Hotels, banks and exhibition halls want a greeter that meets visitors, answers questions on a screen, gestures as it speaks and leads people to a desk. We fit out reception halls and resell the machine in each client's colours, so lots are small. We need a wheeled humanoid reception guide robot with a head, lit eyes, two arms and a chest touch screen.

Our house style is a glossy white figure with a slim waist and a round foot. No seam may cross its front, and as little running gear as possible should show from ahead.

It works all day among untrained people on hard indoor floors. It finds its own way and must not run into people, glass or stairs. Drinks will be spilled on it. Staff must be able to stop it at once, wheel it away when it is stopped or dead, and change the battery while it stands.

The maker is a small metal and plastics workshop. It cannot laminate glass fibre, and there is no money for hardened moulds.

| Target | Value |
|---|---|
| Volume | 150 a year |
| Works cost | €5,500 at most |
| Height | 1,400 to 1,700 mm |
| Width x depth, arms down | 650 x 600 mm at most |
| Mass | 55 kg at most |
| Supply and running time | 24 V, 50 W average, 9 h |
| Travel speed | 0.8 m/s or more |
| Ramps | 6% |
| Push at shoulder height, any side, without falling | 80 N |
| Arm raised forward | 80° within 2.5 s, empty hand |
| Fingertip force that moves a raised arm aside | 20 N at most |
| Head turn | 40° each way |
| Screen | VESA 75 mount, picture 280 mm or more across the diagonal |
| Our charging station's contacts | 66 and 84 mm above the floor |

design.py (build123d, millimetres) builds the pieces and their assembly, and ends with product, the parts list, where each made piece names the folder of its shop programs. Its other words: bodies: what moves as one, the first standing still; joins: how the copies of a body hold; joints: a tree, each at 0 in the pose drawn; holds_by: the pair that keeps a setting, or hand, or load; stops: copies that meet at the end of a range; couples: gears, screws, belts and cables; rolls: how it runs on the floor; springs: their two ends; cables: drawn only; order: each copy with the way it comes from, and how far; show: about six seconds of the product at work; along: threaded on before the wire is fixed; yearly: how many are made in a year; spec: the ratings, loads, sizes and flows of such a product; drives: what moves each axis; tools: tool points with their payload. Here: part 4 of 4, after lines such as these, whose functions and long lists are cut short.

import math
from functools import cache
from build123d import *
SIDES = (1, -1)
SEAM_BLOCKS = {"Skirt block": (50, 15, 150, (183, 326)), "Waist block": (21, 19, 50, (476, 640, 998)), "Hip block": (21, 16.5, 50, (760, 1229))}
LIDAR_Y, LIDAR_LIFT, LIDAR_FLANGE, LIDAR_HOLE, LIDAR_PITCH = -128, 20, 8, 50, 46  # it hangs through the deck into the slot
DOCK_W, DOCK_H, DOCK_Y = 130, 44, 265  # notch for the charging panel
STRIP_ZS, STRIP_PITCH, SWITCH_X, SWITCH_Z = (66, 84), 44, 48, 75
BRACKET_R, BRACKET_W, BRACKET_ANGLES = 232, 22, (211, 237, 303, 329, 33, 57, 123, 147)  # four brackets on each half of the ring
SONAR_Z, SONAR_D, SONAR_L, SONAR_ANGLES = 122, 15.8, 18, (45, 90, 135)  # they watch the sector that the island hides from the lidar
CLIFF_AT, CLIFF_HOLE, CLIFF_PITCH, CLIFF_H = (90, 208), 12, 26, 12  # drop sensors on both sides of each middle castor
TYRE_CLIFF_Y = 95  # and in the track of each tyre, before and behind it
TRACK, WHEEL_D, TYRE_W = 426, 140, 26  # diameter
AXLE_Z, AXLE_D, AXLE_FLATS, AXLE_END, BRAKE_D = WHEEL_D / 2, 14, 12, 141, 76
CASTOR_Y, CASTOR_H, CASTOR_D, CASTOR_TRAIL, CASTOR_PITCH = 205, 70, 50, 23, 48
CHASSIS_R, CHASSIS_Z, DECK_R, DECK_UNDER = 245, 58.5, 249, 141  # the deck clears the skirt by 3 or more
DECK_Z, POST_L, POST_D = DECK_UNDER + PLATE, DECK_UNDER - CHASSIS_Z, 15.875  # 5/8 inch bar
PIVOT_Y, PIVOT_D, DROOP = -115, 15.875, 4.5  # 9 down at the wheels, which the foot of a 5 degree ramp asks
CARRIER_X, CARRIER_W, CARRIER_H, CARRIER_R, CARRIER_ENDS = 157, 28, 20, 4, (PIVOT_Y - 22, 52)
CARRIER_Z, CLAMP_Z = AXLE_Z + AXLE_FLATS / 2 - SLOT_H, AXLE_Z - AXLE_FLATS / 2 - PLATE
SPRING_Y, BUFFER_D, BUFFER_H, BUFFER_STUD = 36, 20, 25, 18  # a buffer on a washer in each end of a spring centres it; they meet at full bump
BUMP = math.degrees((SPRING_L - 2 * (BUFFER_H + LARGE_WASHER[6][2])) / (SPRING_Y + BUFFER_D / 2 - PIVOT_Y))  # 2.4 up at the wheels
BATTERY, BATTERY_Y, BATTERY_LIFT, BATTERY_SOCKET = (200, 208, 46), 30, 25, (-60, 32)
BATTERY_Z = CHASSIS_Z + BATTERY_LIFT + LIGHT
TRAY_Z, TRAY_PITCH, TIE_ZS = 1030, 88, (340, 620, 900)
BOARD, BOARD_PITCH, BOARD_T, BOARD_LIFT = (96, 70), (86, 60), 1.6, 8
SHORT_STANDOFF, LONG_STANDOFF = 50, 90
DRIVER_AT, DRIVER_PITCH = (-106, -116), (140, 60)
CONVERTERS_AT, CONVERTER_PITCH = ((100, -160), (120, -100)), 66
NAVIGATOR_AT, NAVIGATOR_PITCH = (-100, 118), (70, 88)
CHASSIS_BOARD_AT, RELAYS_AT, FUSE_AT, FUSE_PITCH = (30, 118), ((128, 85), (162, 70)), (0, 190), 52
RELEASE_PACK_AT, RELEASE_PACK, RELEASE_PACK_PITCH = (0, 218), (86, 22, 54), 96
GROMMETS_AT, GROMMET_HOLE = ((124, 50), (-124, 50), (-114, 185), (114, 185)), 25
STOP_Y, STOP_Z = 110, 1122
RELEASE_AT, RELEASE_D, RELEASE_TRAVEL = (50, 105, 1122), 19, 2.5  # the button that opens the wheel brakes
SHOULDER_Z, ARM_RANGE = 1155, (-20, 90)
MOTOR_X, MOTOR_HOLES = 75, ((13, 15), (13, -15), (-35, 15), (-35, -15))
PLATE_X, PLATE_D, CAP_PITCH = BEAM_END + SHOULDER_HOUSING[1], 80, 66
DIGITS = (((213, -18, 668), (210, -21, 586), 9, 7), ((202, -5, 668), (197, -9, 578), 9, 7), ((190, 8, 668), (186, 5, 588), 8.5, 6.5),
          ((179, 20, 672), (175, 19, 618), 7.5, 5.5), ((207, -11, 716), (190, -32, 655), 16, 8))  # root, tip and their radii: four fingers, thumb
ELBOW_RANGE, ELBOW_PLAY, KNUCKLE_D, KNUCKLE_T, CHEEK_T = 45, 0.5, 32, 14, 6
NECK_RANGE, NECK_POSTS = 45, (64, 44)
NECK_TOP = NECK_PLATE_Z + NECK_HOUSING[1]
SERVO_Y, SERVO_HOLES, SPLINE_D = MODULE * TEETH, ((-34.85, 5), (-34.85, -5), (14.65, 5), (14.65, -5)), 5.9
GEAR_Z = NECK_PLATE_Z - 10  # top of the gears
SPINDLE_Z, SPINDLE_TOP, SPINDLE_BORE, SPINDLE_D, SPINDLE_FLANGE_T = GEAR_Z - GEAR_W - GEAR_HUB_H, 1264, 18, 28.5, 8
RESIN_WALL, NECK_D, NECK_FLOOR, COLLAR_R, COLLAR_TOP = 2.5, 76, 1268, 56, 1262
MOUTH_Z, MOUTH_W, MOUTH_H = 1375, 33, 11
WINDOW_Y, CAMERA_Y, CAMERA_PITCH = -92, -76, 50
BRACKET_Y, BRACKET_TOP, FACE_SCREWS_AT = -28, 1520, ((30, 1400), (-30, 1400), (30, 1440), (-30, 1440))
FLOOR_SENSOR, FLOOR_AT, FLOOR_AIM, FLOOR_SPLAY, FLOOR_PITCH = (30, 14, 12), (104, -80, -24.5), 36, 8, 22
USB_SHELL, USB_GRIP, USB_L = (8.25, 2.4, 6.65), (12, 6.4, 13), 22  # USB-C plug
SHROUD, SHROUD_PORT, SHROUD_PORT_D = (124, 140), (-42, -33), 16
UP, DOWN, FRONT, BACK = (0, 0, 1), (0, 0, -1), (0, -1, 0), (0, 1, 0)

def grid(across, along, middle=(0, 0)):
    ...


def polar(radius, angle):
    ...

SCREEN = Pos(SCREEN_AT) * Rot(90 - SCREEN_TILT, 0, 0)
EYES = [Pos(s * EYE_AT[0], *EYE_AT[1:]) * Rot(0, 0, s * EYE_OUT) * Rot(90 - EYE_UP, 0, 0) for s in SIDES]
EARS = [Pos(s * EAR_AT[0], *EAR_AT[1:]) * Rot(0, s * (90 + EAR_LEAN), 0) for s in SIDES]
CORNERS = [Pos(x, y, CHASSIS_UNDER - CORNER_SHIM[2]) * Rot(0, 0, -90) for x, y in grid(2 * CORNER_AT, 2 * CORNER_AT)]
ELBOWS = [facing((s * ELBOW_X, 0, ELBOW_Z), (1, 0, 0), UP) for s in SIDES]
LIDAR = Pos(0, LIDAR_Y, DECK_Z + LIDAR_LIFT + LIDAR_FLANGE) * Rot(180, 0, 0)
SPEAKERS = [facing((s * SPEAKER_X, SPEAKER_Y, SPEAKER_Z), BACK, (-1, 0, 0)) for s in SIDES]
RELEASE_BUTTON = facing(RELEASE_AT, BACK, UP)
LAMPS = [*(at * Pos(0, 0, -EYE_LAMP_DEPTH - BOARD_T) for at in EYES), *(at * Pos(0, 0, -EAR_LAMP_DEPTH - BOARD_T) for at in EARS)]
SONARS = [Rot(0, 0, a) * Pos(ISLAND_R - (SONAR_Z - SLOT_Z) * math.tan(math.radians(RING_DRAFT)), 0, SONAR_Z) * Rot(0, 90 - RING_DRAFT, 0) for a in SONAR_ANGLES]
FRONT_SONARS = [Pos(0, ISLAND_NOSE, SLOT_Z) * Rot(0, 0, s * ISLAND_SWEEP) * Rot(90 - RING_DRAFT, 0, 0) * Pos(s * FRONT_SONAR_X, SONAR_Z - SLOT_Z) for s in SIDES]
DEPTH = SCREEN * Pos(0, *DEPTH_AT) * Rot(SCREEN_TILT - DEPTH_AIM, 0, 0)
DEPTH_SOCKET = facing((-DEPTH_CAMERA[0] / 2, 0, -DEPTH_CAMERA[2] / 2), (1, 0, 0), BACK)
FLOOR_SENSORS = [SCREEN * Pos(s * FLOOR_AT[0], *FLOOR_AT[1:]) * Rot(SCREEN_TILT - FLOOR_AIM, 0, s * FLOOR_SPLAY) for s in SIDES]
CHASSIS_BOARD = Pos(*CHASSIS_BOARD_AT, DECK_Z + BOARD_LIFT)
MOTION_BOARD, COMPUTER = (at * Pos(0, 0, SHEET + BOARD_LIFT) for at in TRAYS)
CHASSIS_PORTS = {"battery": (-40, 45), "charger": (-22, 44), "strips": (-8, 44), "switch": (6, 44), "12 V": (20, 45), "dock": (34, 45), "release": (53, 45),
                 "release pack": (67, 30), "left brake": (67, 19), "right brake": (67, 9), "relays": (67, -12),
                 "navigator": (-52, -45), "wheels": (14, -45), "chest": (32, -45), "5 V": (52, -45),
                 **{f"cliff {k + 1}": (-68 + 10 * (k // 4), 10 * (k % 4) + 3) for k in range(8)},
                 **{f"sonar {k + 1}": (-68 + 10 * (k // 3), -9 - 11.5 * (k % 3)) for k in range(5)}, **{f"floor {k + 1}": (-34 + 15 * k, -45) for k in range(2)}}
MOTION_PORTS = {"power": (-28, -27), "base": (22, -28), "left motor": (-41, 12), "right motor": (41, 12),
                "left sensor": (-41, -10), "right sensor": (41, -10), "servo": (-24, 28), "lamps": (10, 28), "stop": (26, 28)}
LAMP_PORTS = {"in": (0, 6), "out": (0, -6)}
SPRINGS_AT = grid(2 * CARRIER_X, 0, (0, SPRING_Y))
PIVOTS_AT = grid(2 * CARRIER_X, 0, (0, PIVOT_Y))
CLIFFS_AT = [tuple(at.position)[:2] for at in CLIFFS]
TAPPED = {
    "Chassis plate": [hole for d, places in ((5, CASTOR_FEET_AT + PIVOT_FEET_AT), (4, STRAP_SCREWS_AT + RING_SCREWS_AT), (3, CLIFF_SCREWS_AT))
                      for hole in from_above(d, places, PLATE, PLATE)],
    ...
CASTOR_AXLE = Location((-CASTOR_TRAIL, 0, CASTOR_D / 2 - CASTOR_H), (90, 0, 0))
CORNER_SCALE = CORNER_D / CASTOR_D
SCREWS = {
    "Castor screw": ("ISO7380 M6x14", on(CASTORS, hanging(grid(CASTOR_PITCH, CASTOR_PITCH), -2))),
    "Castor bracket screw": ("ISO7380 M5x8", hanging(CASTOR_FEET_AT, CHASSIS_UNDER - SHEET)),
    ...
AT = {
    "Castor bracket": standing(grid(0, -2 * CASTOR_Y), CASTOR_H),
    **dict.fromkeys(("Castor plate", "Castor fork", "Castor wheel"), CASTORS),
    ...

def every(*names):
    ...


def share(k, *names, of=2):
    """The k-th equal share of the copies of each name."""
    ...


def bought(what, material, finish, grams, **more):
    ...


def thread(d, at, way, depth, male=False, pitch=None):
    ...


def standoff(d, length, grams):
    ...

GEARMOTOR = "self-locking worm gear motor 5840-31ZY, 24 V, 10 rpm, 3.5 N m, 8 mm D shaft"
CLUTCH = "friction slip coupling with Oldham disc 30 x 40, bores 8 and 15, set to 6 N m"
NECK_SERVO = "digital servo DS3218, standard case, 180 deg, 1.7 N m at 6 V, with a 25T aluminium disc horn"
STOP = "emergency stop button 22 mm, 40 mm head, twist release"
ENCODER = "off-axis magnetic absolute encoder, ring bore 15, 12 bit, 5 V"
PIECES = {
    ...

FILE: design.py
    "Floor sensor": bought("time-of-flight range sensor, 0.2 to 8 m, 2 deg beam, 100 Hz, switch output, 5 V 70 mA", "ABS", "black plastic", 6),
    "Skirt gasket": bought("self-adhesive closed-cell EPDM foam tape 8 x 2, laid as a frame", "foam", "black rubber", 1),
    "Friction washer": bought("friction washer 30 x 6.6 x 1, resin-bonded fibre", "phenolic laminate", "brown plastic", 1),
    "Elbow spring": bought("stack of three disc springs DIN 2093 B 12.5 in series, 293 N, 2.55 high when free", "spring steel", "blackened steel", 1.1),
    **dict.fromkeys(("Rib washer", "Back washer"), bought("large or penny washer ISO7093 M4, 12 x 1, zinc steel", "zinc steel", "zinc steel", 0.8)),
    **dict.fromkeys(("Elbow washer", "Buffer washer"), bought("large or penny washer ISO7093 M6, 18 x 1.6, zinc steel", "zinc steel", "zinc steel", 2.8)),
    "Cliff sensor": bought("infrared drop sensor, 20 to 150 mm, switch output, 3.3 V 15 mA", "ABS", "black plastic", 4),
    "Sonar": bought("ultrasonic range sensor for a 16 mm hole, 1.5 m, 60 deg, one signal wire, 3.3 V 15 mA", "ABS", "white plastic", 7),
    "Microphone gasket": bought("self-adhesive closed-cell foam microphone gasket 6 x 2.5 x 2", "foam", "black rubber", 0.02),
    "Main switch": bought("snap-in rocker switch KCD1-105 for a 20 mm hole, 24 V 10 A", "PA6", "black plastic", 6),
    "Charging socket": bought("DC barrel socket, panel 5.5 x 2.5, M12, 30 V 5 A", "brass", "nickel", 8, threads=[thread(12, (0, 0, 0), DOWN, 10, True, 1)]),
    "Socket nut": bought("panel nut M12 x 1", "brass", "nickel", 1, threads=[thread(12, (0, 0, 0), UP, 2, pitch=1)]),
    "Dock receiver": bought("infrared docking receiver 38 kHz, 5 V, in a 6 mm holder", "PC", "black plastic", 2),
    "Stop button": bought(STOP, "PA6", "yellow plastic", 14, threads=[thread(22, (0, 0, 0), DOWN, 17, True, 1.5)]),
    "Stop head": bought(STOP, "PA6", "red plastic", 14),
    "Stop ring nut": bought("ring nut M22 x 1.5", "PA6", "grey plastic", 4, threads=[thread(22, (0, 0, 0), UP, 6, pitch=1.5)]),
    "Stop contacts": bought("clip-on switch contact block 2 NC, 24 V 4 A", "PA6", "grey plastic", 28),
    "Arm gearmotor": bought(GEARMOTOR, "zinc alloy", "zinc alloy", 390),
    "Gearmotor shaft": bought(GEARMOTOR, "steel", "steel", 19),
    "Clutch hub": bought(CLUTCH, "steel", "blackened steel", 55),
    "Clutch disc": bought(CLUTCH, "acetal (POM)", "black plastic", 8),
    "Clutch drum": bought(CLUTCH, "steel", "steel", 55),
    "Angle sensor": bought(ENCODER, "PA6", "black plastic", 4),
    "Sensor magnet": bought(ENCODER, "ferrite", "dark grey paint", 6),
    "Neck servo": bought(NECK_SERVO, "PA6", "black plastic", 59),
    "Servo output": bought(NECK_SERVO, "aluminium", "aluminium", 4),
    "Carrier bush": bought("flanged composite bush 5/8 x 23/32 x 3/4 inch, PTFE lined", "bronze", "bronze", 10),
    "Buffer": bought("conical rubber buffer 20 x 25, 70 Shore A, stud M6 x 18", "rubber", "black rubber", 16, threads=[thread(6, (0, 0, 0), DOWN, BUFFER_STUD, male=True)]),
    **dict.fromkeys(("Shoulder bearing outer", "Shoulder bearing inner"), {"bought": "BEARING 6902"}),
    **dict.fromkeys(("Neck bearing outer", "Neck bearing inner"), {"bought": "BEARING 6805"}),
    "Shoulder circlip": bought("shaft circlip DIN 471 15 x 1, groove 14.3 x 1.1", "spring steel", "blackened steel", 0.7, flexible=True),
    "Neck circlip": bought("shaft circlip DIN 471 25 x 1.2, groove 23.9 x 1.3", "spring steel", "blackened steel", 1.9, flexible=True),
    "Board standoff": standoff(3, BOARD_LIFT, 1.8),
    "Lidar standoff": standoff(3, LIDAR_LIFT, 4),
    "Battery standoff": standoff(4, BATTERY_LIFT, 8),
    "Short standoff": standoff(4, SHORT_STANDOFF, 17),
    "Long standoff": standoff(4, LONG_STANDOFF, 32),
    "Grommet": bought("rubber grommet for a 25 mm hole, 25 x 19, 5 mm panel", "rubber", "black rubber", 3),
    "Battery pad": bought("self-adhesive EPDM foam strip 20 x 3, 36 long", "foam", "black rubber", 0.3),
    "Cable tie": bought("cable tie 4.8 x 250", "PA6", "white plastic", 1, flexible=True),
    "Elbow insert": {"bought": "INSERT M4x8"},
    "Flange insert": {"bought": "INSERT M5x10"},
    "Head insert": {"bought": "INSERT M3x6"},
    "Column pin": {"bought": "ISO2338 6x12"},
    "Strip stud": {"bought": "STUD M3x10"},
    **dict.fromkeys(("Castor nut", "Elbow nut"), {"bought": "ISO7040 M6"}),
    "Corner nut": {"bought": "ISO7040 M8"},
    "Rib nut": {"bought": "ISO10511 M4"},
    "Seal washer": {"bought": "NYLON M4"},
    "Strip nut": {"bought": "ISO4032 M3"},
    "Neck stop pin": bought("through-hardened dowel ISO 8734 A, 6 m6 x 30", "steel", "steel", 6.6),
    "Spindle pin": bought("through-hardened dowel ISO 8734 A, 6 m6 x 20", "steel", "steel", 4.4),
    **{name: {"bought": size} for name, (size, _) in SCREWS.items()},
}
for name, holes in TAPPED.items():
    PIECES[name]["threads"] = [thread(*hole) for hole in holes]

HANDS, ENDS = ("left", "right"), ("front", "rear")
CORNER_NAMES = [f"{hand} {end} corner" for hand in HANDS for end in ENDS[::-1]]  # in the order of CORNERS
OUTWARD = [(s, 0, 0) for s in SIDES]


def joined(how, pieces, hosts):
    """Joins each of the pieces to its host; the hosts take equal shares."""
    return [[piece, hosts[k * len(hosts) // len(pieces)], how] for k, piece in enumerate(pieces)]


def put(what, way=None, travel=40):
    return {"put": what, "from": list(way), "travel": travel} if way is not None else {"put": what}


def built(name, steps, way, travel):
    """A group that is built aside and then brought in."""
    return [{"group": name, "steps": steps}, put(["@" + name], way, travel)]


def castor_steps(k):
    return built(f"{ENDS[k]} castor", [
        put(share(k, "Castor bracket")),
        put(share(k, "Castor plate", "Castor fork", "Castor wheel"), DOWN),
        put(share(k, "Castor screw"), DOWN, 80),
        put(share(k, "Castor nut"), UP),
    ], DOWN, 40)


def cradle_steps(k):
    pivots = zip(share(k, "Pivot block"), share(k, "Carrier bush"))
    return built(f"{HANDS[k]} cradle", [
        put(share(k, "Wheel carrier")),
        put(share(k, "Cradle shaft"), DOWN),
        put(share(k, "Hub stator", "Hub rotor", "Tyre"), DOWN, 80),
        put(share(k, "Axle clamp"), DOWN, 80),
        put(share(k, "Axle clamp screw"), DOWN, 80),
        put(share(k, "Buffer washer", of=4), UP),
        put(share(k, "Buffer", of=4), UP),
        *(step for j, (block, bush) in enumerate(pivots)
          for step in built(f"{HANDS[k]} pivot {j + 1}", [put([block]), put([bush], OUTWARD[j])], OUTWARD[1 - j], 60)),
    ], UP, 100)


def shoulder_steps(k):
    """While the shaft is pressed in, a tube through the housing's lip backs the far inner ring; so too at the neck."""
    out, inward, bearing = OUTWARD[k], OUTWARD[1 - k], ("Shoulder bearing outer", "Shoulder bearing inner")
    return [
        *built(f"{HANDS[k]} arm motor", [
            put(share(k, "Motor bracket")),
            put(share(k, "Arm gearmotor", "Gearmotor shaft"), inward),
            put(share(k, "Motor screw"), out),
            put(share(k, "Clutch hub", "Clutch disc", "Clutch drum"), out),
            put(share(k, "Hub set screw"), UP),
        ], UP, 150),
        put(share(k, "Motor bracket screw"), UP, 100),
        *built(f"{HANDS[k]} shoulder cartridge", [
            put(share(k, "Shoulder housing")),
            put(share(2 * k, *bearing, of=4), out),
            put(share(k, "Shoulder spacer"), out),
            put(share(k, "Shoulder sleeve"), out),
            put(share(2 * k + 1, *bearing, of=4), out),
            put(share(k, "Shoulder shaft"), out, 70),
            put(share(k, "Shoulder circlip"), inward),
            put(share(k, "Sensor magnet"), inward),
        ], out, 40),
        put(share(k, "Shoulder plate"), out),
        put(share(k, "Shoulder housing screw"), out, 70),
        put(share(k, "Drum set screw"), BACK, 50),
        put(share(k, "Armhole cap"), out),
        put(share(k, "Armhole screw"), out),
    ]


def arm_steps(k):
    hand, inward = HANDS[k].capitalize(), OUTWARD[1 - k]
    linings, caps = ([put([copy], way) for copy, way in zip(share(k, name), OUTWARD)] for name in ("Friction washer", "Elbow cap"))
    return built(f"{HANDS[k]} limb", [
        put(share(k, "Arm root")),
        put(share(k, "Flange insert"), inward),
        put(every(f"{hand} upper arm"), FRONT, 70),
        *built(f"{HANDS[k]} spigot", [put(share(k, "Elbow spigot")), *linings], BACK, 60),
        put(every(f"{hand} upper arm back"), BACK, 70),
        put(share(k, "Arm flange"), inward),
        put(share(k, "Flange screw"), inward),
        *built(f"{HANDS[k]} ball", [put(share(k, "Elbow band")), put(share(k, "Elbow insert"), BACK)], (0, *polar(1, ELBOW_RANGE / 2 - 90)), 80),
        put(share(k, "Elbow nut"), OUTWARD[0]),
        *(put(share(k, name), OUTWARD[1], 70) for name in ("Elbow washer", "Elbow spring", "Elbow bolt")),
        *caps,
        put(every(f"{hand} forearm"), DOWN),
        put(share(k, "Elbow screw"), BACK),
    ], OUTWARD[k], 100)


EYE_WAYS, EAR_WAYS, SCREEN_WAY = [Plane(at).z_dir for at in EYES], [Plane(at).z_dir for at in EARS], Plane(SCREEN).z_dir


def lamp_steps(k):
    return [
        *built(f"{HANDS[k]} eye", [put(share(k, "Eye ring")), put(share(k, "Pupil"), -EYE_WAYS[k])], EYE_WAYS[k], 40),
        put(share(k, "Lamp board", of=4), -EYE_WAYS[k], 5),
        put(share(k, "Lamp screw", of=4), -EYE_WAYS[k], 100),
        put(share(k, "Ear pod"), EAR_WAYS[k]),
        put(share(k + 2, "Lamp board", of=4), -EAR_WAYS[k], 5),
        put(share(k + 2, "Lamp screw", of=4), -EAR_WAYS[k]),
        put(share(k, "Ear lens"), EAR_WAYS[k]),
    ]


def board_steps(k, board, way):
    return [put(share(k, "Board standoff", of=3), way), put(every(board), way), put(share(k, "Board screw", of=3), way)]


STRAP_PADS, TRAY_PAD, GATE_PAD = every("Battery pad")[:6], every("Battery pad")[6:7], every("Battery pad")[7:]
REAR_SONAR_COPIES, FRONT_SONAR_COPIES = every("Sonar")[:len(SONARS)], every("Sonar")[len(SONARS):]
RIB_BLOCKS, SHOULDER_BLOCKS = ([share(k, *SEAM_BLOCKS)[part] for k in (0, 1)] for part in (slice(-1), slice(-1, None)))

ORDER = [
    put(every("Chassis plate")),
    *castor_steps(0), *castor_steps(1),
    put(every("Castor bracket screw"), DOWN),
    *(step for k, corner in enumerate(CORNER_NAMES) for step in built(f"{corner} castor", [
        put(share(k, "Corner stem", "Corner fork", "Corner wheel", of=4)), put(share(k, "Corner shim", of=4), UP)], DOWN, 40)),
    put(every("Corner nut"), UP),
    # Each shaft lines up its two blocks, which are tightened with a feeler between flange and carrier
    *(step for k in (0, 1) for step in (*cradle_steps(k), put(share(k, "Pivot screw"), UP))),
    put(every("Battery standoff", "Cliff sensor"), UP),
    put(every("Cliff screw"), UP),
    put(share(0, "Post"), UP, 90),
    put(share(0, "Post screw"), DOWN),
    *built("padded tray", [put(every("Battery tray")), put(TRAY_PAD, BACK)], UP, 80),
    *(step for k in (0, 1) for step in built(f"padded strap {k + 1}", [put(share(k, "Battery strap")), put(STRAP_PADS[3 * k:3 * k + 3], DOWN, 60)], UP, 80)),
    put(every("Strap screw"), UP, 80),
    put(every("Battery"), BACK, 330),  # its fuse stays out until the wiring is done
    *built("padded gate", [put(every("Battery gate")), put(GATE_PAD, FRONT)], BACK, 20),
    put(every("Gate screw"), BACK, 20),
    *(put([bracket], (*polar(1, a), 0)) for bracket, a in zip(every("Ring bracket"), BRACKET_ANGLES)),
    put(every("Ring screw"), DOWN),
    *built("front of the ring", [put(every("Base ring")), *(put([sonar], Plane(at).z_dir) for sonar, at in zip(FRONT_SONAR_COPIES, FRONT_SONARS))], UP, 120),
    *built("back of the ring", [
        put(every("Base ring back")),
        *(put([sonar], Plane(at).z_dir) for sonar, at in zip(REAR_SONAR_COPIES, SONARS)),
        *built("charging point", [
            put(every("Charging panel")),
            *(step for k in (0, 1) for step in built(f"contact {k + 1}", [put(share(k, "Charging strip")), put(share(k, "Strip stud"), BACK)], BACK, 20)),
            put(every("Main switch", "Charging socket", "Dock receiver"), BACK),
            put(every("Strip nut", "Socket nut"), FRONT),
        ], BACK, 40),
    ], UP, 120),
    put(every("Wheel spring"), UP, 60),
    # The leads of motors, sensors and charging panel go up through the grommets, and are plugged in on the open deck
    *built("upper deck", [put(every("Deck")), put(every("Grommet")[:-1], UP), put(share(1, "Buffer washer"), DOWN), put(share(1, "Buffer"), DOWN)], UP, 60),
    put(share(1, "Post screw"), UP),
    put(every("Wheel driver", "Navigation computer", "Converter 12 V", "Converter 5 V", "Fuse holder", "Relay", "Release pack", "Hem bracket"), UP),
    put(every("Unit screw", "Hem screw", "Lidar standoff"), UP, 50),
    put(every("Lidar base", "Lidar window"), UP, 70),
    put(every("Lidar screw"), UP),
    *board_steps(0, "Chassis board", UP),
    *built("column weldment", [
        put(every("Column")),
        *built("pinned foot", [put(every("Column foot")), put(share(0, "Column pin"), UP)], DOWN, 40),
        *(put(share(k, "Column tab"), OUTWARD[k], 60) for k in (0, 1)),
        *built("pinned beam", [put(every("Shoulder beam")), put(share(1, "Column pin"), UP)], UP, 40),
        put(every("Shoulder gusset"), UP, 100),
    ], UP, 60),
    put(every("Column bolt") + every("Long standoff")[:2], UP),
    *(put(share(k, name), OUTWARD[1 - k]) for k in (0, 1) for name in ("Angle sensor", "Sensor screw")),
    put(every("Screen bracket"), UP, 100),
    put(every("Screen bracket screw"), UP, 110),
    put(every("Grommet")[-1:], SCREEN_WAY),
    put(share(1, "Post"), UP, 110),
    put(share(0, "Neck post screw"), DOWN),
    *shoulder_steps(0), *shoulder_steps(1),
    *built("neck unit", [
        put(every("Neck plate")),
        put(every("Neck housing"), UP),
        put(share(0, "Neck bearing outer", "Neck bearing inner"), UP),
        put(every("Neck spacer"), UP),
        put(every("Neck sleeve"), UP),
        put(share(1, "Neck bearing outer", "Neck bearing inner"), UP),
        put(every("Neck stop pin"), UP),
        put(every("Neck cap"), UP),
        put(every("Neck housing screw"), UP, 60),
        *built("spindle", [put(every("Neck spindle")), put(every("Spindle pin"), FRONT)], UP, 90),
        put(every("Neck circlip"), DOWN),
        put(every("Neck gear"), DOWN),
        put(every("Gear set screw"), OUTWARD[0]),
        put(every("Neck servo", "Servo output"), UP, 100),
        put(every("Servo screw"), UP, 90),
        put(every("Servo gear"), DOWN),
        put(every("Servo gear screw"), DOWN),
    ], UP, 60),
    put(share(1, "Neck post screw"), UP, 100),
    put(share(0, "Board tray"), DOWN),
    put(every("Short standoff")[:3] + every("Long standoff")[2:3], BACK),
    put(every("Short standoff")[3:] + every("Long standoff")[3:], FRONT),
    *board_steps(1, "Motion board", BACK),
    put(share(1, "Board tray"), DOWN),
    put(every("Tray screw"), FRONT),
    *board_steps(2, "Interface computer", FRONT),
    {"put": every("Cable tie"), "in_place": "tied"},
    *built("collared neck", [put(every("Neck")), put(every("Collar"), DOWN)], UP, 40),
    put(every("Head bracket"), UP),
    put(every("Head bracket screw"), UP, 280),
    put(every("Microphone array"), UP),
    put(every("Microphone screw", "Microphone gasket"), UP),
    *built("face", [
        put(every("Head front")),
        put(every("Head insert"), BACK),
        *lamp_steps(0), *lamp_steps(1),
        *(put(every(name), BACK, 140) for name in ("Mouth window", "Camera", "Camera screw")),
    ], FRONT, 150),
    put(every("Face screw"), BACK, 100),
    put(every("Head back"), BACK, 100),
    put(every("Head screw"), BACK, 120),
    *arm_steps(0), *arm_steps(1),
    put(every("Flange set screw"), BACK, 80),
    # The frame is the front shell's jig: it is bonded onto the screwed ribs, round the armhole caps and against the two front standoffs
    *(step for k in (0, 1) for step in built(f"{HANDS[k]} rib", [put(share(k, "Seam rib")), put(RIB_BLOCKS[k], BACK)], FRONT, 40)),
    put(every("Rib screw"), BACK, 270),
    put(every("Rib washer"), FRONT),
    put(every("Rib nut"), FRONT),
    *built("front shell", [
        put(every("Body front")),
        *(step for k in (0, 1) for step in built(f"{HANDS[k]} shoulder rib", [put(share(k, "Shoulder rib")), put(SHOULDER_BLOCKS[k], BACK)], BACK, 40)),
        put(every("Chest inlay"), FRONT, 200),
        *built("skirt trim", [put(every("Long inlay")), put(every("Kick panel"), FRONT, 200)], FRONT, 200),
    ], FRONT, 300),
    put(every("Body back"), BACK, 300),
    *(put([copy], Plane(at).z_dir) for washer, screw, at in zip(every("Back washer"), every("Back screw", "Seam screw"), AT["Back washer"]) for copy in (washer, screw)),
    *built("screen case", [
        put(every("Screen housing")),
        put(every("Depth camera"), -Plane(DEPTH).z_dir),
        put(every("Depth camera screw"), Plane(DEPTH).z_dir),
        put(every("Camera plug"), OUTWARD[1], 15),
        *(put(share(k, name), s * Plane(at).z_dir) for k, at in enumerate(FLOOR_SENSORS) for name, s in (("Floor sensor", -1), ("Floor sensor screw", 1))),
    ], SCREEN_WAY, 200),
    put(every("Screen screw"), SCREEN_WAY),
    put(every("Touch screen"), SCREEN_WAY),
    *({"put": share(k, "Display screw"), "path": [list(-12 * SCREEN_WAY), [200 * s, 0, 0]]} for k, s in enumerate(SIDES)),
    *built("service cover", [
        put(every("Back cover")),
        put(every("Stop button", "Stop head"), BACK),
        put(every("Release switch", "Release button"), BACK),
        put(every("Stop ring nut", "Release nut", "Speaker"), FRONT),
        put(every("Speaker screw"), FRONT),
        put(every("Stop contacts"), FRONT),
    ], BACK, 200),
    put(every("Back cover screw"), BACK, 100),
    put(every("Skirt gasket"), UP, 150),
    put(every("Skirt cover"), UP, 150),
    put(every("Seal washer"), UP, 100),
    put(every("Skirt cover screw"), UP, 100),
]


def cable(d, colour, *points):
    """A cable through points on the frame, or through (body, point) pairs."""
    return {"d": d, "finish": f"{colour} plastic", "through": [[p[0], list(p[1])] if isinstance(tuple(p)[0], str) else ["frame", list(p)] for p in points]}


def in_head(*points):
    return [("head", p) for p in points]


def lead(frame, at, z, length):
    """A socket and the straight stretch of cable that leaves it."""
    return [(frame * Pos(*at, z + rise)).position for rise in (0, length)]


def chassis_port(name, pin=0, row=0):
    return lead(CHASSIS_BOARD * Pos(pin, row, 0), CHASSIS_PORTS[name], BOARD_T, 30)


def motion_port(name, pin=0, row=0):
    return lead(MOTION_BOARD * Pos(pin, row, 0), MOTION_PORTS[name], BOARD_T, 12)


def computer_port(x, y):
    return lead(COMPUTER, (x, y), 8, 12)


def unit_port(unit, x, y, height):
    return lead(Pos(*unit, DECK_Z), (x, y), height, 14)


def lamp_port(k, name, pin=0):
    return lead(LAMPS[k] * Pos(pin, 0, 0), LAMP_PORTS[name], 0, -14)


def jumper(start, end, *via):
    """An arch from one socket on the deck to another."""
    middle = (start[-1] + Vector(end[-1])) / 2
    return [*start, *((x, y, DECK_Z + 68) for x, y in via or [(middle.X, middle.Y)]), *reversed(end)]

def through_deck(k, x, y):
    return [Vector(GROMMETS_AT[k][0] + x, GROMMETS_AT[k][1] + y, z) for z in (DECK_UNDER - 14, DECK_Z, DECK_Z + 30)]


def up_column(x, y):
    return [(1.6 * x, 1.6 * y, 235), *((x, y, z) for z in (275, *TIE_ZS, 935))]


def up_spindle(x, y):
    return [(x, y, SPINDLE_Z - 8), (x, y, SPINDLE_Z + 12), *in_head((x, y, SPINDLE_TOP - 8), (x, y, NECK_FLOOR + 30))]


def battery_lead(x):
    side, high = BATTERY_SOCKET[0] + x, BATTERY_Z + BATTERY_SOCKET[1]
    return [(side, 140, high), (side, 158, high - 2), (side - 12, 178 + x, 106), (-100, 184 + x, 107), *through_deck(2, 3, x)]


def from_ring(k, x, y):
    """A loop, long enough to set the back of the ring down behind the robot, and the way up through a grommet."""
    s = math.copysign(1, GROMMETS_AT[k][0])
    loop = ((118, 197, 88), (158, 164, 80), (150, 140, 74), (126, 136, 73), (112, 156, 82), (113, 179, 104))
    return [Vector(s * a + x, b, z + y) for a, b, z in loop] + through_deck(k, x, y)


def cliff_lead(k):
    (x, y), side = CLIFFS_AT[k], k % 4 // 2
    s, socket = SIDES[side], lead(Pos(x, y, CHASSIS_Z), (0, 0), CLIFF_H, 8)
    if abs(y) == TYRE_CLIFF_Y:
        way = ((203, 92, 94), (160, 80, 108), (134, 60, 114)) if y > 0 else ((203, -90, 94), (172, -62, 99), (146, -36, 104), (132, 4, 108), (127, 36, 114))
        return [*socket, *((s * a, b, z) for a, b, z in way), *through_deck(side, s, math.copysign(7, y))]
    if y > 0:
        return [*socket, (s * 110, 198, 102), *through_deck(3 - side, 3 * s, 6)]
    return [*socket, (x, y + 16, 87), (s * 104, PIVOT_Y, 86), (s * 108, -70, 98), (s * 112, 10, 104), (s * 119, 38, 112), *through_deck(side, -4 * s, -4)]


def relay_blade(k, angle):
    x, y = polar(8.5, angle)
    return unit_port(RELAYS_AT[k], x, 22 + y, 34)


def into_chest(s, y, z):
    """From behind the screen through a port of its shroud, the chest window and past the shoulder beam."""
    port = [(SCREEN * Pos(s * (SHROUD[0] / 2 + x), SHROUD_PORT[0] + y, SHROUD_PORT[1] + z)).position for x in (5, -5)]
    return [*port, *(Vector(s * a, b - z, c + y) for a, b, c in ((46, -103, 1114), (46, -86, 1113), (60, -70, 1104), (80, -58, 1076), (84, -54, 1050), (80, -48, 1010)))]


def sonar_lead(k):
    return lead(AT["Sonar"][k], (0, 0), -SONAR_L, -8)


def sonar_loop(side):
    return [(side * x, y, z) for x, y, z in ((142, 156, 114), (134, 176, 104), (150, 186, 96), (168, 166, 86))]


# Supply rails
# - 24 V battery, 20 Ah, behind the 20 A fuse: feeds the relays (2.5 mm2) and the chassis board (16 AWG). The strips and the socket charge it
#   at 3 A, each by its own port and diodes on that board, so neither the battery nor a plugged-in charger makes the strips live.
# - 24 V switched, 3 A behind a 5 A fuse and the main switch: the two converters, the stop loop and the chassis board's own 5 V and 3.3 V.
# - 24 V motors, 11 A rated and 25 A for seconds, behind two relays in series: the wheel driver (2.5 mm2) and the motion board (16 AWG).
#   The chassis board charges this rail through 33 ohm (0.8 A) and closes the relays once it is within 3 V of the battery. It reads the rail and
#   the link between the relays, and after a weld of either it doesn't start again.
# - 12 V, 5 A converter: navigation computer, interface computer and, through that, the screen and both speakers.
# - 5 V, 5 A converter: the motion board's logic, shoulder encoders, eye and ear lamps. Lidar, both cameras and microphones take USB power.
# - 6 V, 3 A, made on the motion board from the motor rail: the neck servo.
# - 27 V release pack, 0.45 A: only the brakes, and only while the release button is held.
# Drives and inputs
# - Hub motors with their encoders: wheel driver, one combined cable each. Brakes, 0.2 A: chassis board, behind its 1 A fuse, one lead each. The driver's ramps
#   are set to 0.5 m/s2 and its quick stop to 1.5; it reverses, and takes curves under 1.5 m of radius, at 0.15 m/s. The brakes close whenever
#   the motor rail drops, and hold on 10 degrees; alone they give 1.9 m/s2, and the rear castors would lift at 2.9.
# - Release button, beside the stop button: one contact opens the stop loop, the other opens both brakes from the release pack. The robot can
#   so be wheeled with the stop pressed, the main switch off, a fuse blown or the battery flat.
# - Arm gearmotors, 0.6 A: two H-bridges on the motion board, limited to 1.2 A; their worms hold the arms. Encoders: its analogue inputs.
# - Lidar and depth camera: navigation computer. The camera's fan, 18 to 82 degrees from straight down, clears the skirt and takes in the floor
#   from 0.2 m before the base. Head camera and microphones: interface computer. The head faces ahead above 0.15 m/s, and its depth fan
#   overlaps the other's, so that 0.8 m before the base all heights up to 1.8 m are measured.
# - Two floor sensors, eight drop sensors, five sonars and the docking receiver: chassis board, one port and cable each. At a drop, or with a
#   sensor silent, it opens the relays without the computers. The floor sensors' spots lie 680 before the front castor and 60 outside the tyres;
#   the stop from 1 m/s takes 360 with 0.1 s of delay. At 0.15 m/s it takes 21; the drop sensors lead the middle castors by 26, the tyres by 95.
# - Stop button: one contact carries the 3.3 A of arms and neck, and cuts them at once. By the chest cable the other opens the wheel driver's
#   stop input and the feed of both relay coils; a capacitor holds them through the quick stop, then the brakes close. The computers run on.
CABLES = [
    cable(4, "red", *jumper(battery_lead(4.5), unit_port(FUSE_AT, -13, 0, 24), (-58, 202))),
    cable(4, "black", *jumper(battery_lead(-4.5), unit_port(DRIVER_AT, -24, 38, 32), (-100, 150), (-122, -40))),
    cable(2, "green", *jumper(unit_port(DRIVER_AT, -28, 38, 32), lead(Pos(*DRIVER_AT, DECK_Z), grid(*DRIVER_PITCH)[2], 4, 40), (-155, -92))),  # ties the frame to ground
    cable(2.5, "black", *jumper(battery_lead(0), chassis_port("battery", -2.5), (-68, 172), (-20, 162))),
    cable(2.5, "red", *jumper(unit_port(FUSE_AT, 10, 0, 24), chassis_port("battery", 2.5))),
    cable(4, "red", *jumper(unit_port(FUSE_AT, 15, 0, 24), relay_blade(0, 90))),
    cable(4, "red", *jumper(relay_blade(0, 270), relay_blade(1, 90))),
    cable(4, "red", *jumper(relay_blade(1, 270), unit_port(DRIVER_AT, 24, 38, 32), (135, 45), (60, -45), (-45, -62))),
    *(cable(4, "grey", *jumper(chassis_port("relays"), relay_blade(k, 180))) for k in (0, 1)),  # coil and a tap of the output, three cores
    cable(3, "red", *jumper(unit_port(RELEASE_PACK_AT, 30, 0, RELEASE_PACK[2] + 4), chassis_port("release pack"), (42, 178))),
    *(cable(2.5, "brown", *((f"{hand} cradle", (s * (CARRIER_X + x), -10, AXLE_Z + 28)) for x in (CARRIER_W / 2 + 1, 3)), (s * 138, 12, 96), (s * 131, 41, 106),
            *jumper(through_deck(k, 6 * s, -3), chassis_port(f"{hand} brake"), *via))
      for k, (hand, s, via) in enumerate(zip(HANDS, SIDES, (((108, 90),), ((-96, 66), (50, 112)))))),
    cable(3, "grey", *jumper(chassis_port("wheels"), unit_port(DRIVER_AT, 0, 38, 32), (0, 50), (-45, 30), (-92, -45))),  # CAN and stop input
    cable(3, "grey", *jumper(chassis_port("navigator"), unit_port(NAVIGATOR_AT, 40, 25, 36))),
    cable(4, "black", *jumper(chassis_port("12 V"), unit_port(CONVERTERS_AT[0], 18, 16, 26), (55, 45), (75, -50), (112, -115))),
    cable(4, "black", *jumper(chassis_port("5 V"), unit_port(CONVERTERS_AT[1], 0, 16, 26), (80, 45), (115, -50))),  # 24 V out, 5 V back
    cable(4, "black", *jumper(unit_port(CONVERTERS_AT[0], -18, 16, 26), unit_port(NAVIGATOR_AT, -10, -28, 36), (50, -125), (-50, -40), (-100, 55))),
    *(cable(6, "black", *((f"{HANDS[k]} cradle", (s * (AXLE_END + x), y, AXLE_Z)) for x, y in ((1, 0), (-9, 1))), (s * 116, 20, 74), (s * 121, 46, 97),
            *jumper(through_deck(k, 2 * s, 2), unit_port(DRIVER_AT, 52 * s, 38, 32), *via))
      for k, (s, via) in enumerate(zip(SIDES, (((112, 15), (60, -58), (-20, -72)), ((-134, 18), (-154, -48)))))),
    cable(4, "blue", *jumper([Vector(0, LIDAR_Y + y, LIDAR.position.Z + z) for y, z in ((28, -4), (44, -2), (62, 18))],
                              unit_port(NAVIGATOR_AT, -40, -28, 36), (-60, -25), (-128, 60))),
    *(cable(2.5, "grey", *jumper(cliff_lead(k), chassis_port(f"cliff {k + 1}"), *via))
      for k, via in enumerate((((82, 172), (0, 122)), ((96, 56), (0, 108)), ((-84, 176), (-52, 150)), ((-102, 64), (-52, 136)),
                               ((100, 68), (0, 114)), ((98, 56), (0, 118)), ((-102, 72), (-48, 126)), ((-100, 60), (-46, 130))))),
    *(cable(2.5, "grey", *jumper([*sonar_lead(3 + k), (s * 150, -36, 120), (s * 126, 10, 118), (s * 118, 42, 118), *through_deck(k, -6 * s, 2)],
                                 chassis_port(f"sonar {4 + k}"), (s * 92, 62), (s * 32 - 28, 86))) for k, s in enumerate(SIDES)),
    # From the back of the ring
    cable(2.5, "grey", *jumper([*sonar_lead(0), *sonar_loop(1), *from_ring(3, 6, 1)[2:]], chassis_port("sonar 1"))),
    cable(2.5, "grey", *jumper([*sonar_lead(1), (14, 208, 116), (70, 200, 100), *from_ring(3, 5, -4)], chassis_port("sonar 2"))),
    cable(2.5, "grey", *jumper([*sonar_lead(2), *sonar_loop(-1), *from_ring(2, -6, 1)[2:]], chassis_port("sonar 3"), (-78, 168), (55, 146))),
    cable(4, "black", (SWITCH_X, DOCK_Y - 22, SWITCH_Z + 3.5), (54, 230, 82), (85, 220, 88), *jumper(from_ring(3, 0, 0), chassis_port("switch"))),
    cable(3, "grey", (0, DOCK_Y - 12, SWITCH_Z), (2, 242, 80), (22, 232, 92), (80, 218, 94), *jumper(from_ring(3, 0, -5), chassis_port("dock"))),
    *(cable(2, colour, (STRIP_PITCH / 2, DOCK_Y - 8, z), (26, 248, z), (36, 242, z + 12), (75, 226, z + 16), *jumper(from_ring(3, -5, pin), chassis_port("strips", row=-pin), (68, 172)))
      for colour, z, pin in zip(("black", "red"), STRIP_ZS, (1.5, -1.5))),
    cable(4, "black", (-SWITCH_X - 2, DOCK_Y - 16, SWITCH_Z), (-55, 233, 80), (-85, 220, 88), *jumper(from_ring(2, -3, -4), chassis_port("charger"), (-72, 164), (-10, 154))),
    # Up the column: power on the left, data on the right
    cable(3, "red", *relay_blade(1, 270), (120, 58, 215), *up_column(22, 11), (30, 42, 980), *motion_port("power", row=2.75)[::-1]),
    cable(3, "black", *unit_port(DRIVER_AT, -20, 38, 32), (-100, -60, 222), (20, -50, 226), (48, -10, 226), *up_column(22, 15), (26, 44, 978), *motion_port("power", row=-2.75)[::-1]),
    cable(3.5, "yellow", *chassis_port("release"), (74, 125, 218), *up_column(22.5, -5), (50, 12, 966), (72, 40, 1010), (86, 56, 1070), (84, 56, 1108),
          (68, 46, 1122), *lead(RELEASE_BUTTON, (0, 0), -37, -12)[::-1]),
    *(cable(3, "grey", *chassis_port(f"floor {k + 1}"), (s * 24, 48, 212), *up_column(22 * s, 1), (s * 46, -30, 972), *into_chest(s, 4, -3)[::-1],
            (SCREEN * Pos(s * 88, -44, -38)).position, *lead(at * Rot(-90, 0, 0), (0, FLOOR_SENSOR[2] / 2), FLOOR_SENSOR[1] / 2 + 2, 12)[::-1])
      for k, (s, at) in enumerate(zip(SIDES, FLOOR_SENSORS))),
    cable(4, "black", *unit_port(CONVERTERS_AT[0], 0, 16, 26), (88, -110, 220), (45, -50, 222), *up_column(22.5, -12), (14, -48, 975), *computer_port(10, -29)[::-1]),
    cable(5, "grey", *chassis_port("chest"), (-2, 55, 215), *up_column(-23, 13), (-23, 44, 975), *motion_port("base")[::-1]),  # CAN, 5 V, stop loop
    cable(5, "blue", *unit_port(NAVIGATOR_AT, 20, -28, 36), (-75, 50, 220), (-62, -10, 222), *up_column(-23, -12), (-14, -48, 972), *computer_port(-10, -29)[::-1]),
    cable(3.5, "blue", *unit_port(NAVIGATOR_AT, 40, -28, 36), (-60, 55, 218), (-56, 2, 222), *up_column(-22, -4), (-50, -35, 975), *into_chest(-1, -3, 1)[::-1],
          *((SCREEN * Pos(x, y, -33)).position for x, y in ((-78, -58), (-75, -77))), *lead(DEPTH * DEPTH_SOCKET, (0, 0), -USB_L, -6)[::-1]),
    # Chest. The leads of both buttons, speakers and screen lie in loops of 200 or more: each is plugged with its cover or unit in the hand
    *(cable(3.5, "red", *motion_port(f"{hand} motor"), (s * 52, 52, 1045), (s * 62, 38, 1052), (s * (MOTOR_X - 16.5), 11, 1058)) for hand, s in zip(HANDS, SIDES)),
    *(cable(3, "grey", *motion_port(f"{hand} sensor"), (s * 62, 56, 1030), (s * 88, 54, 1078), (s * 104, 50, 1120),
            (s * 108, 42, 1164), (s * 120, 20, 1174), (s * 122, 6, 1172))
      for hand, s in zip(HANDS, SIDES)),
    cable(3, "orange", *motion_port("servo"), (26, 52, 1075), (32, 53, 1115), (50, 48, 1170), (48, 46, 1202), (28, 44, 1213), (10.1, SERVO_Y, 1213)),
    cable(4, "yellow", *motion_port("stop"), (-32, 53, 1075), (-56, 56, 1100), (-108, 58, 1116), (-126, 56, 1145), (-106, 56, 1170), (-56, 52, 1152),
          (-28, 42, 1130), (-13, 48, 1123), (-10, STOP_Y - 47, STOP_Z)),  # four cores of 20 AWG
    *(cable(3, "black", *computer_port(s * 28, -29), (s * 48, -52, 998), (s * 64, -25, 996), (s * 64, 15, 985), (s * 60, 24, 900), (s * 58, 32, 862),
            (s * 46, 52, 862), (s * 40, 56, 905), (s * 36, 66, 1010), *lead(at * Rot(90, 0, 0), (0, -13), 20, 10)[::-1]) for s, at in zip(SIDES, SPEAKERS)),
    cable(5, "black", *computer_port(20, 29), (40, -66, 1068), (80, -66, 1080), (125, -50, 1108), (132, -48, 1152), (92, -62, 1178), (42, -68, 1164),
          (10, -80, 1150), *lead(SCREEN, (0, 0), -16, -19)[::-1]),
    # Through the spindle to the head
    cable(3.5, "black", *computer_port(-8, 29), (-38, -62, 1075), (-54, -60, 1100), (-40, -54, 1124), (-6, -34, 1130), (2, -10, 1137), *up_spindle(3, -3),
          *in_head((26, -14, 1330), (27, -36, 1352), (8, -54, 1367), (0, CAMERA_Y + 6, MOUTH_Z - MOUTH_H / 2))),
    cable(3.5, "black", *computer_port(-24, 29), (-44, -56, 1073), (-58, -54, 1100), (-42, -48, 1122), (-11, -32, 1126), (-4, -10, 1136), *up_spindle(-3, -3),
          *in_head((8, -10, 1400), (20, 0, 1490), (20, 0, BRACKET_TOP - 2))),
    *(cable(1.4, colour, *motion_port("lamps", -pin), (pin - 11, 51, 1075), (pin - 11, 51, 1106), (pin - 6, 32, 1128), (pin, 11, 1137),
            *up_spindle(pin, 4), *in_head((30, pin - 4, 1380), (65, pin - 4, 1424), *lamp_port(2, "in", pin)[::-1])) for colour, pin in zip(("red", "black"), SIDES)),
    *(cable(1.4, colour, *in_head(*lamp_port(start, "out", pin), (x, y, z + pin), *lamp_port(end, "in", pin)[::-1]))
      for start, (x, y, z), end in ((2, (60, -26, 1452), 0), (0, (0, -48, 1472), 1), (1, (-60, -22, 1452), 3)) for colour, pin in zip(("red", "black"), SIDES)),
]

UPPER_ARMS = every("Left upper arm", "Left upper arm back", "Right upper arm", "Right upper arm back")

product = {
    "name": "Humanoid reception guide robot",
    "yearly": 150,
    "pieces": PIECES,
    "bodies": {
        "frame": every("Chassis plate"),
        **{f"{hand} cradle": share(k, "Cradle shaft", "Wheel carrier", "Axle clamp", "Axle clamp screw", "Hub stator")
           + share(k, "Buffer", "Buffer washer", of=4) for k, hand in enumerate(HANDS)},
        **{f"{hand} wheel": share(k, "Hub rotor", "Tyre") for k, hand in enumerate(HANDS)},
        **{f"{end} fork": share(k, "Castor fork") for k, end in enumerate(ENDS)},
        **{f"{end} wheel": share(k, "Castor wheel") for k, end in enumerate(ENDS)},
        **{f"{corner} {part}": share(k, f"Corner {part}", of=4) for k, corner in enumerate(CORNER_NAMES) for part in ("fork", "wheel")},
        **{f"{hand} arm": UPPER_ARMS[2 * k:2 * k + 2]
           + share(k, "Gearmotor shaft", "Clutch hub", "Clutch disc", "Clutch drum", "Hub set screw", "Drum set screw", "Shoulder shaft", "Shoulder bearing inner",
                   "Shoulder sleeve", "Shoulder circlip", "Sensor magnet", "Arm flange", "Flange screw", "Flange set screw", "Flange insert",
                   "Arm root", "Elbow spigot", "Friction washer") for k, hand in enumerate(HANDS)},
        **{f"{hand} forearm": every(f"{hand.capitalize()} forearm")
           + share(k, "Elbow band", "Elbow insert", "Elbow screw", "Elbow bolt", "Elbow washer", "Elbow spring", "Elbow nut", "Elbow cap") for k, hand in enumerate(HANDS)},
        "head": every("Neck spindle", "Spindle pin", "Neck bearing inner", "Neck circlip", "Neck gear", "Gear set screw", "Neck", "Collar", "Head bracket",
                      "Head bracket screw", "Microphone array", "Microphone screw", "Head front", "Head back", "Face screw", "Head screw", "Eye ring",
                      "Pupil", "Lamp board", "Lamp screw", "Ear pod", "Ear lens", "Mouth window", "Camera", "Camera screw",
                      "Neck sleeve", "Microphone gasket", "Head insert"),
        "servo gear": every("Servo output", "Servo gear", "Servo gear screw"),
        "stop head": every("Stop head"),
        "release button": every("Release button"),
    },
    "joins": [
        *joined("weld", every("Column foot", "Column tab", "Shoulder beam"), every("Column")),  # MIG fillets
        *joined("weld", every("Shoulder gusset"), every("Shoulder beam")),  # from outside
        *joined("press", every("Carrier bush"), every("Pivot block")),
        *joined("press", every("Column pin"), every("Column foot", "Shoulder beam")),
        *joined("press", every("Flange insert"), every("Arm root")),  # knurled and melted in
        *joined("press", every("Elbow insert"), every("Elbow band")),
        *joined("press", every("Camera plug"), every("Depth camera")),
        *joined("press", every("Strip stud"), every("Charging strip")),  # self-clinching
        *joined("press", every("Shoulder bearing inner"), every("Shoulder shaft")),
        *joined("press", every("Neck bearing inner", "Spindle pin"), every("Neck spindle")),
        *joined("press", every("Neck stop pin"), every("Neck housing")),
        *joined("glue", every("Ring bracket"), every("Base ring", "Base ring back")),  # methacrylate
        *joined("glue", every("Charging panel") + REAR_SONAR_COPIES, every("Base ring back")),
        *joined("glue", FRONT_SONAR_COPIES, every("Base ring")),
        *joined("glue", every("Dock receiver"), every("Charging panel")),
        *joined("glue", every("Seam rib", "Shoulder rib", "Long inlay", "Chest inlay"), every("Body front")),
        *joined("glue", sum(RIB_BLOCKS, []), every("Seam rib")),
        *joined("glue", sum(SHOULDER_BLOCKS, []), every("Shoulder rib")),
        *joined("glue", every("Skirt gasket"), every("Body back")),
        *joined("glue", every("Friction washer"), every("Elbow spigot")),
        *joined("glue", every("Elbow cap"), every("Elbow band")),
        *joined("glue", every("Collar"), every("Neck")),
        *(join for plug in ("Arm root", "Elbow spigot") for join in joined("glue", UPPER_ARMS, every(plug))),
        *joined("glue", UPPER_ARMS[::2], UPPER_ARMS[1::2]),
        *joined("glue", every("Kick panel"), every("Long inlay")),
        *joined("glue", STRAP_PADS, every("Battery strap")),
        *joined("glue", TRAY_PAD + GATE_PAD, every("Battery tray", "Battery gate")),
        *joined("glue", every("Microphone gasket"), every("Microphone array")),
        *joined("glue", every("Sensor magnet"), every("Shoulder shaft")),
        *joined("glue", every("Eye ring", "Ear pod", "Mouth window", "Head insert"), every("Head front")),
        *joined("glue", every("Pupil"), every("Eye ring")),
        *joined("glue", every("Ear lens"), every("Ear pod")),
        *joined("snap", every("Main switch"), every("Charging panel")),
        *joined("snap", every("Stop contacts"), every("Stop button")),
        *joined("tie", every("Cable tie"), every("Column")),
    ],
    "joints": [
        *({"name": f"{hand} suspension", "type": "hinge", "on": "frame", "moves": f"{hand} cradle", "at": [*at, AXLE_Z], "axis": [1, 0, 0], "range": [-DROOP, BUMP]}
          for hand, at in zip(HANDS, PIVOTS_AT)),
        *({"name": f"{hand} wheel", "type": "hinge", "on": f"{hand} cradle", "moves": f"{hand} wheel", "at": [s * TRACK / 2, 0, AXLE_Z], "axis": [1, 0, 0]}
          for hand, s in zip(HANDS, SIDES)),
        *({"name": f"{end} swivel", "type": "hinge", "on": "frame", "moves": f"{end} fork", "at": [0, -s * CASTOR_Y, CASTOR_H - 8], "axis": UP}
          for end, s in zip(ENDS, SIDES)),
        *({"name": f"{end} wheel", "type": "hinge", "on": f"{end} fork", "moves": f"{end} wheel", "at": [0, -s * (CASTOR_Y + CASTOR_TRAIL), CASTOR_D / 2],
           "axis": [1, 0, 0]} for end, s in zip(ENDS, SIDES)),
        *({"name": f"{corner} swivel", "type": "hinge", "on": "frame", "moves": f"{corner} fork", "at": list(at.position), "axis": UP}
          for corner, at in zip(CORNER_NAMES, CORNERS)),
        *({"name": f"{corner} wheel", "type": "hinge", "on": f"{corner} fork", "moves": f"{corner} wheel",
           "at": list((at * Pos(CORNER_SCALE * CASTOR_AXLE.position)).position), "axis": [1, 0, 0]} for corner, at in zip(CORNER_NAMES, CORNERS)),
        *({"name": f"{hand} shoulder", "type": "hinge", "on": "frame", "moves": f"{hand} arm", "at": [s * PLATE_X, 0, SHOULDER_Z], "axis": [-1, 0, 0],
           "range": ARM_RANGE} for hand, s in zip(HANDS, SIDES)),
        *({"name": f"{hand} elbow", "type": "hinge", "on": f"{hand} arm", "moves": f"{hand} forearm", "at": list(ELBOWS[k].position), "axis": [-1, 0, 0],
           "range": [0, ELBOW_RANGE], "holds_by": share(k, "Friction washer")[:1] + share(k, "Elbow band")} for k, hand in enumerate(HANDS)),
        {"name": "head yaw", "type": "hinge", "on": "frame", "moves": "head", "at": [0, 0, NECK_TOP], "axis": UP, "range": [-NECK_RANGE, NECK_RANGE]},
        {"name": "neck servo", "type": "hinge", "on": "frame", "moves": "servo gear", "at": [0, SERVO_Y, GEAR_Z], "axis": UP},
        # Pressed, it latches until its head is twisted
        {"name": "stop button", "type": "slide", "on": "frame", "moves": "stop head", "at": [0, STOP_Y, STOP_Z], "axis": FRONT, "range": [0, 5]},
        {"name": "release button", "type": "slide", "on": "frame", "moves": "release button", "at": RELEASE_AT, "axis": FRONT, "range": [0, RELEASE_TRAVEL]},
    ],
    # The shoulders have none: an arm that is forced slips in its coupling and can go right round, and its encoder finds it again.
    "stops": [
        *({"joint": "head yaw", "at": s * NECK_RANGE, "between": ["Spindle pin-1", pin]} for s, pin in zip(SIDES, every("Neck stop pin"))),
        *({"joint": f"{hand} suspension", "at": -DROOP, "between": share(k, "Wheel carrier") + every("Chassis plate")} for k, hand in enumerate(HANDS)),
        *({"joint": f"{hand} suspension", "at": BUMP, "between": every("Buffer")[k::2]} for k, hand in enumerate(HANDS)),
        *({"joint": f"{hand} elbow", "at": end, "between": share(k, "Elbow band", "Elbow spigot")} for k, hand in enumerate(HANDS) for end in (0, ELBOW_RANGE)),
    ],
    # It is the servo's gear that drives the head's
    "couples": [{"follows": "neck servo", "drive": "head yaw", "ratio": -1, "between": ["Servo gear-1", "Neck gear-1"]}],
    "springs": [{"copy": spring, "from": [f"{hand} cradle", [x, y, CARRIER_Z + CARRIER_H]], "to": ["frame", [x, y, DECK_UNDER]]}
                for hand, spring, (x, y) in zip(HANDS, every("Wheel spring"), SPRINGS_AT)],
    # It also steers and turns on the spot by the difference of its two wheels
    "rolls": {"along": FRONT, "wheels": [[f"{name} wheel", tyre] for name, tyre
                                         in zip((*HANDS, *ENDS, *CORNER_NAMES), every("Tyre", "Castor wheel", "Corner wheel"))]},
    "drives": [
        *({"joint": f"{hand} wheel", "by": share(k, "Hub stator", "Hub rotor"), "rated": 3, "peak": 8, "speed": 816, "brake": True} for k, hand in enumerate(HANDS)),
        *({"joint": f"{hand} shoulder", "by": share(k, "Arm gearmotor", "Gearmotor shaft"), "rated": 3.5, "peak": 6, "speed": 48} for k, hand in enumerate(HANDS)),
        {"joint": "head yaw", "by": every("Neck servo", "Servo output"), "rated": 0.6, "peak": 1.7, "speed": 60},
    ],
    "tools": [{"on": f"{hand.capitalize()} forearm-1", "at": [s * DIGITS[1][1][0], *DIGITS[1][1][1:]], "payload_kg": 0} for hand, s in zip(HANDS, SIDES)],
    "cables": CABLES,
    "order": ORDER,
    "show": [
        {"move": {"left elbow": 25, "right elbow": 40}, "seconds": 0.7},
        {"light": True, "seconds": 0.3},
        {"move": {"roll": 300}, "seconds": 1.6},
        {"move": {"right shoulder": 70, "left shoulder": -15, "head yaw": -35}, "seconds": 1.5},
        {"move": {"right shoulder": 0, "left shoulder": 70, "head yaw": 45}, "seconds": 1.8},
        {"move": {"left shoulder": 0, "head yaw": 0, "roll": 0}, "seconds": 2},
    ],
    "spec": {"size": [553, 531, 1550], "grams": 42000, "volts": 24, "watts": 50, "run_hours": 9, "mates": [["Screen bracket-1", "VESA 75"]]},
}
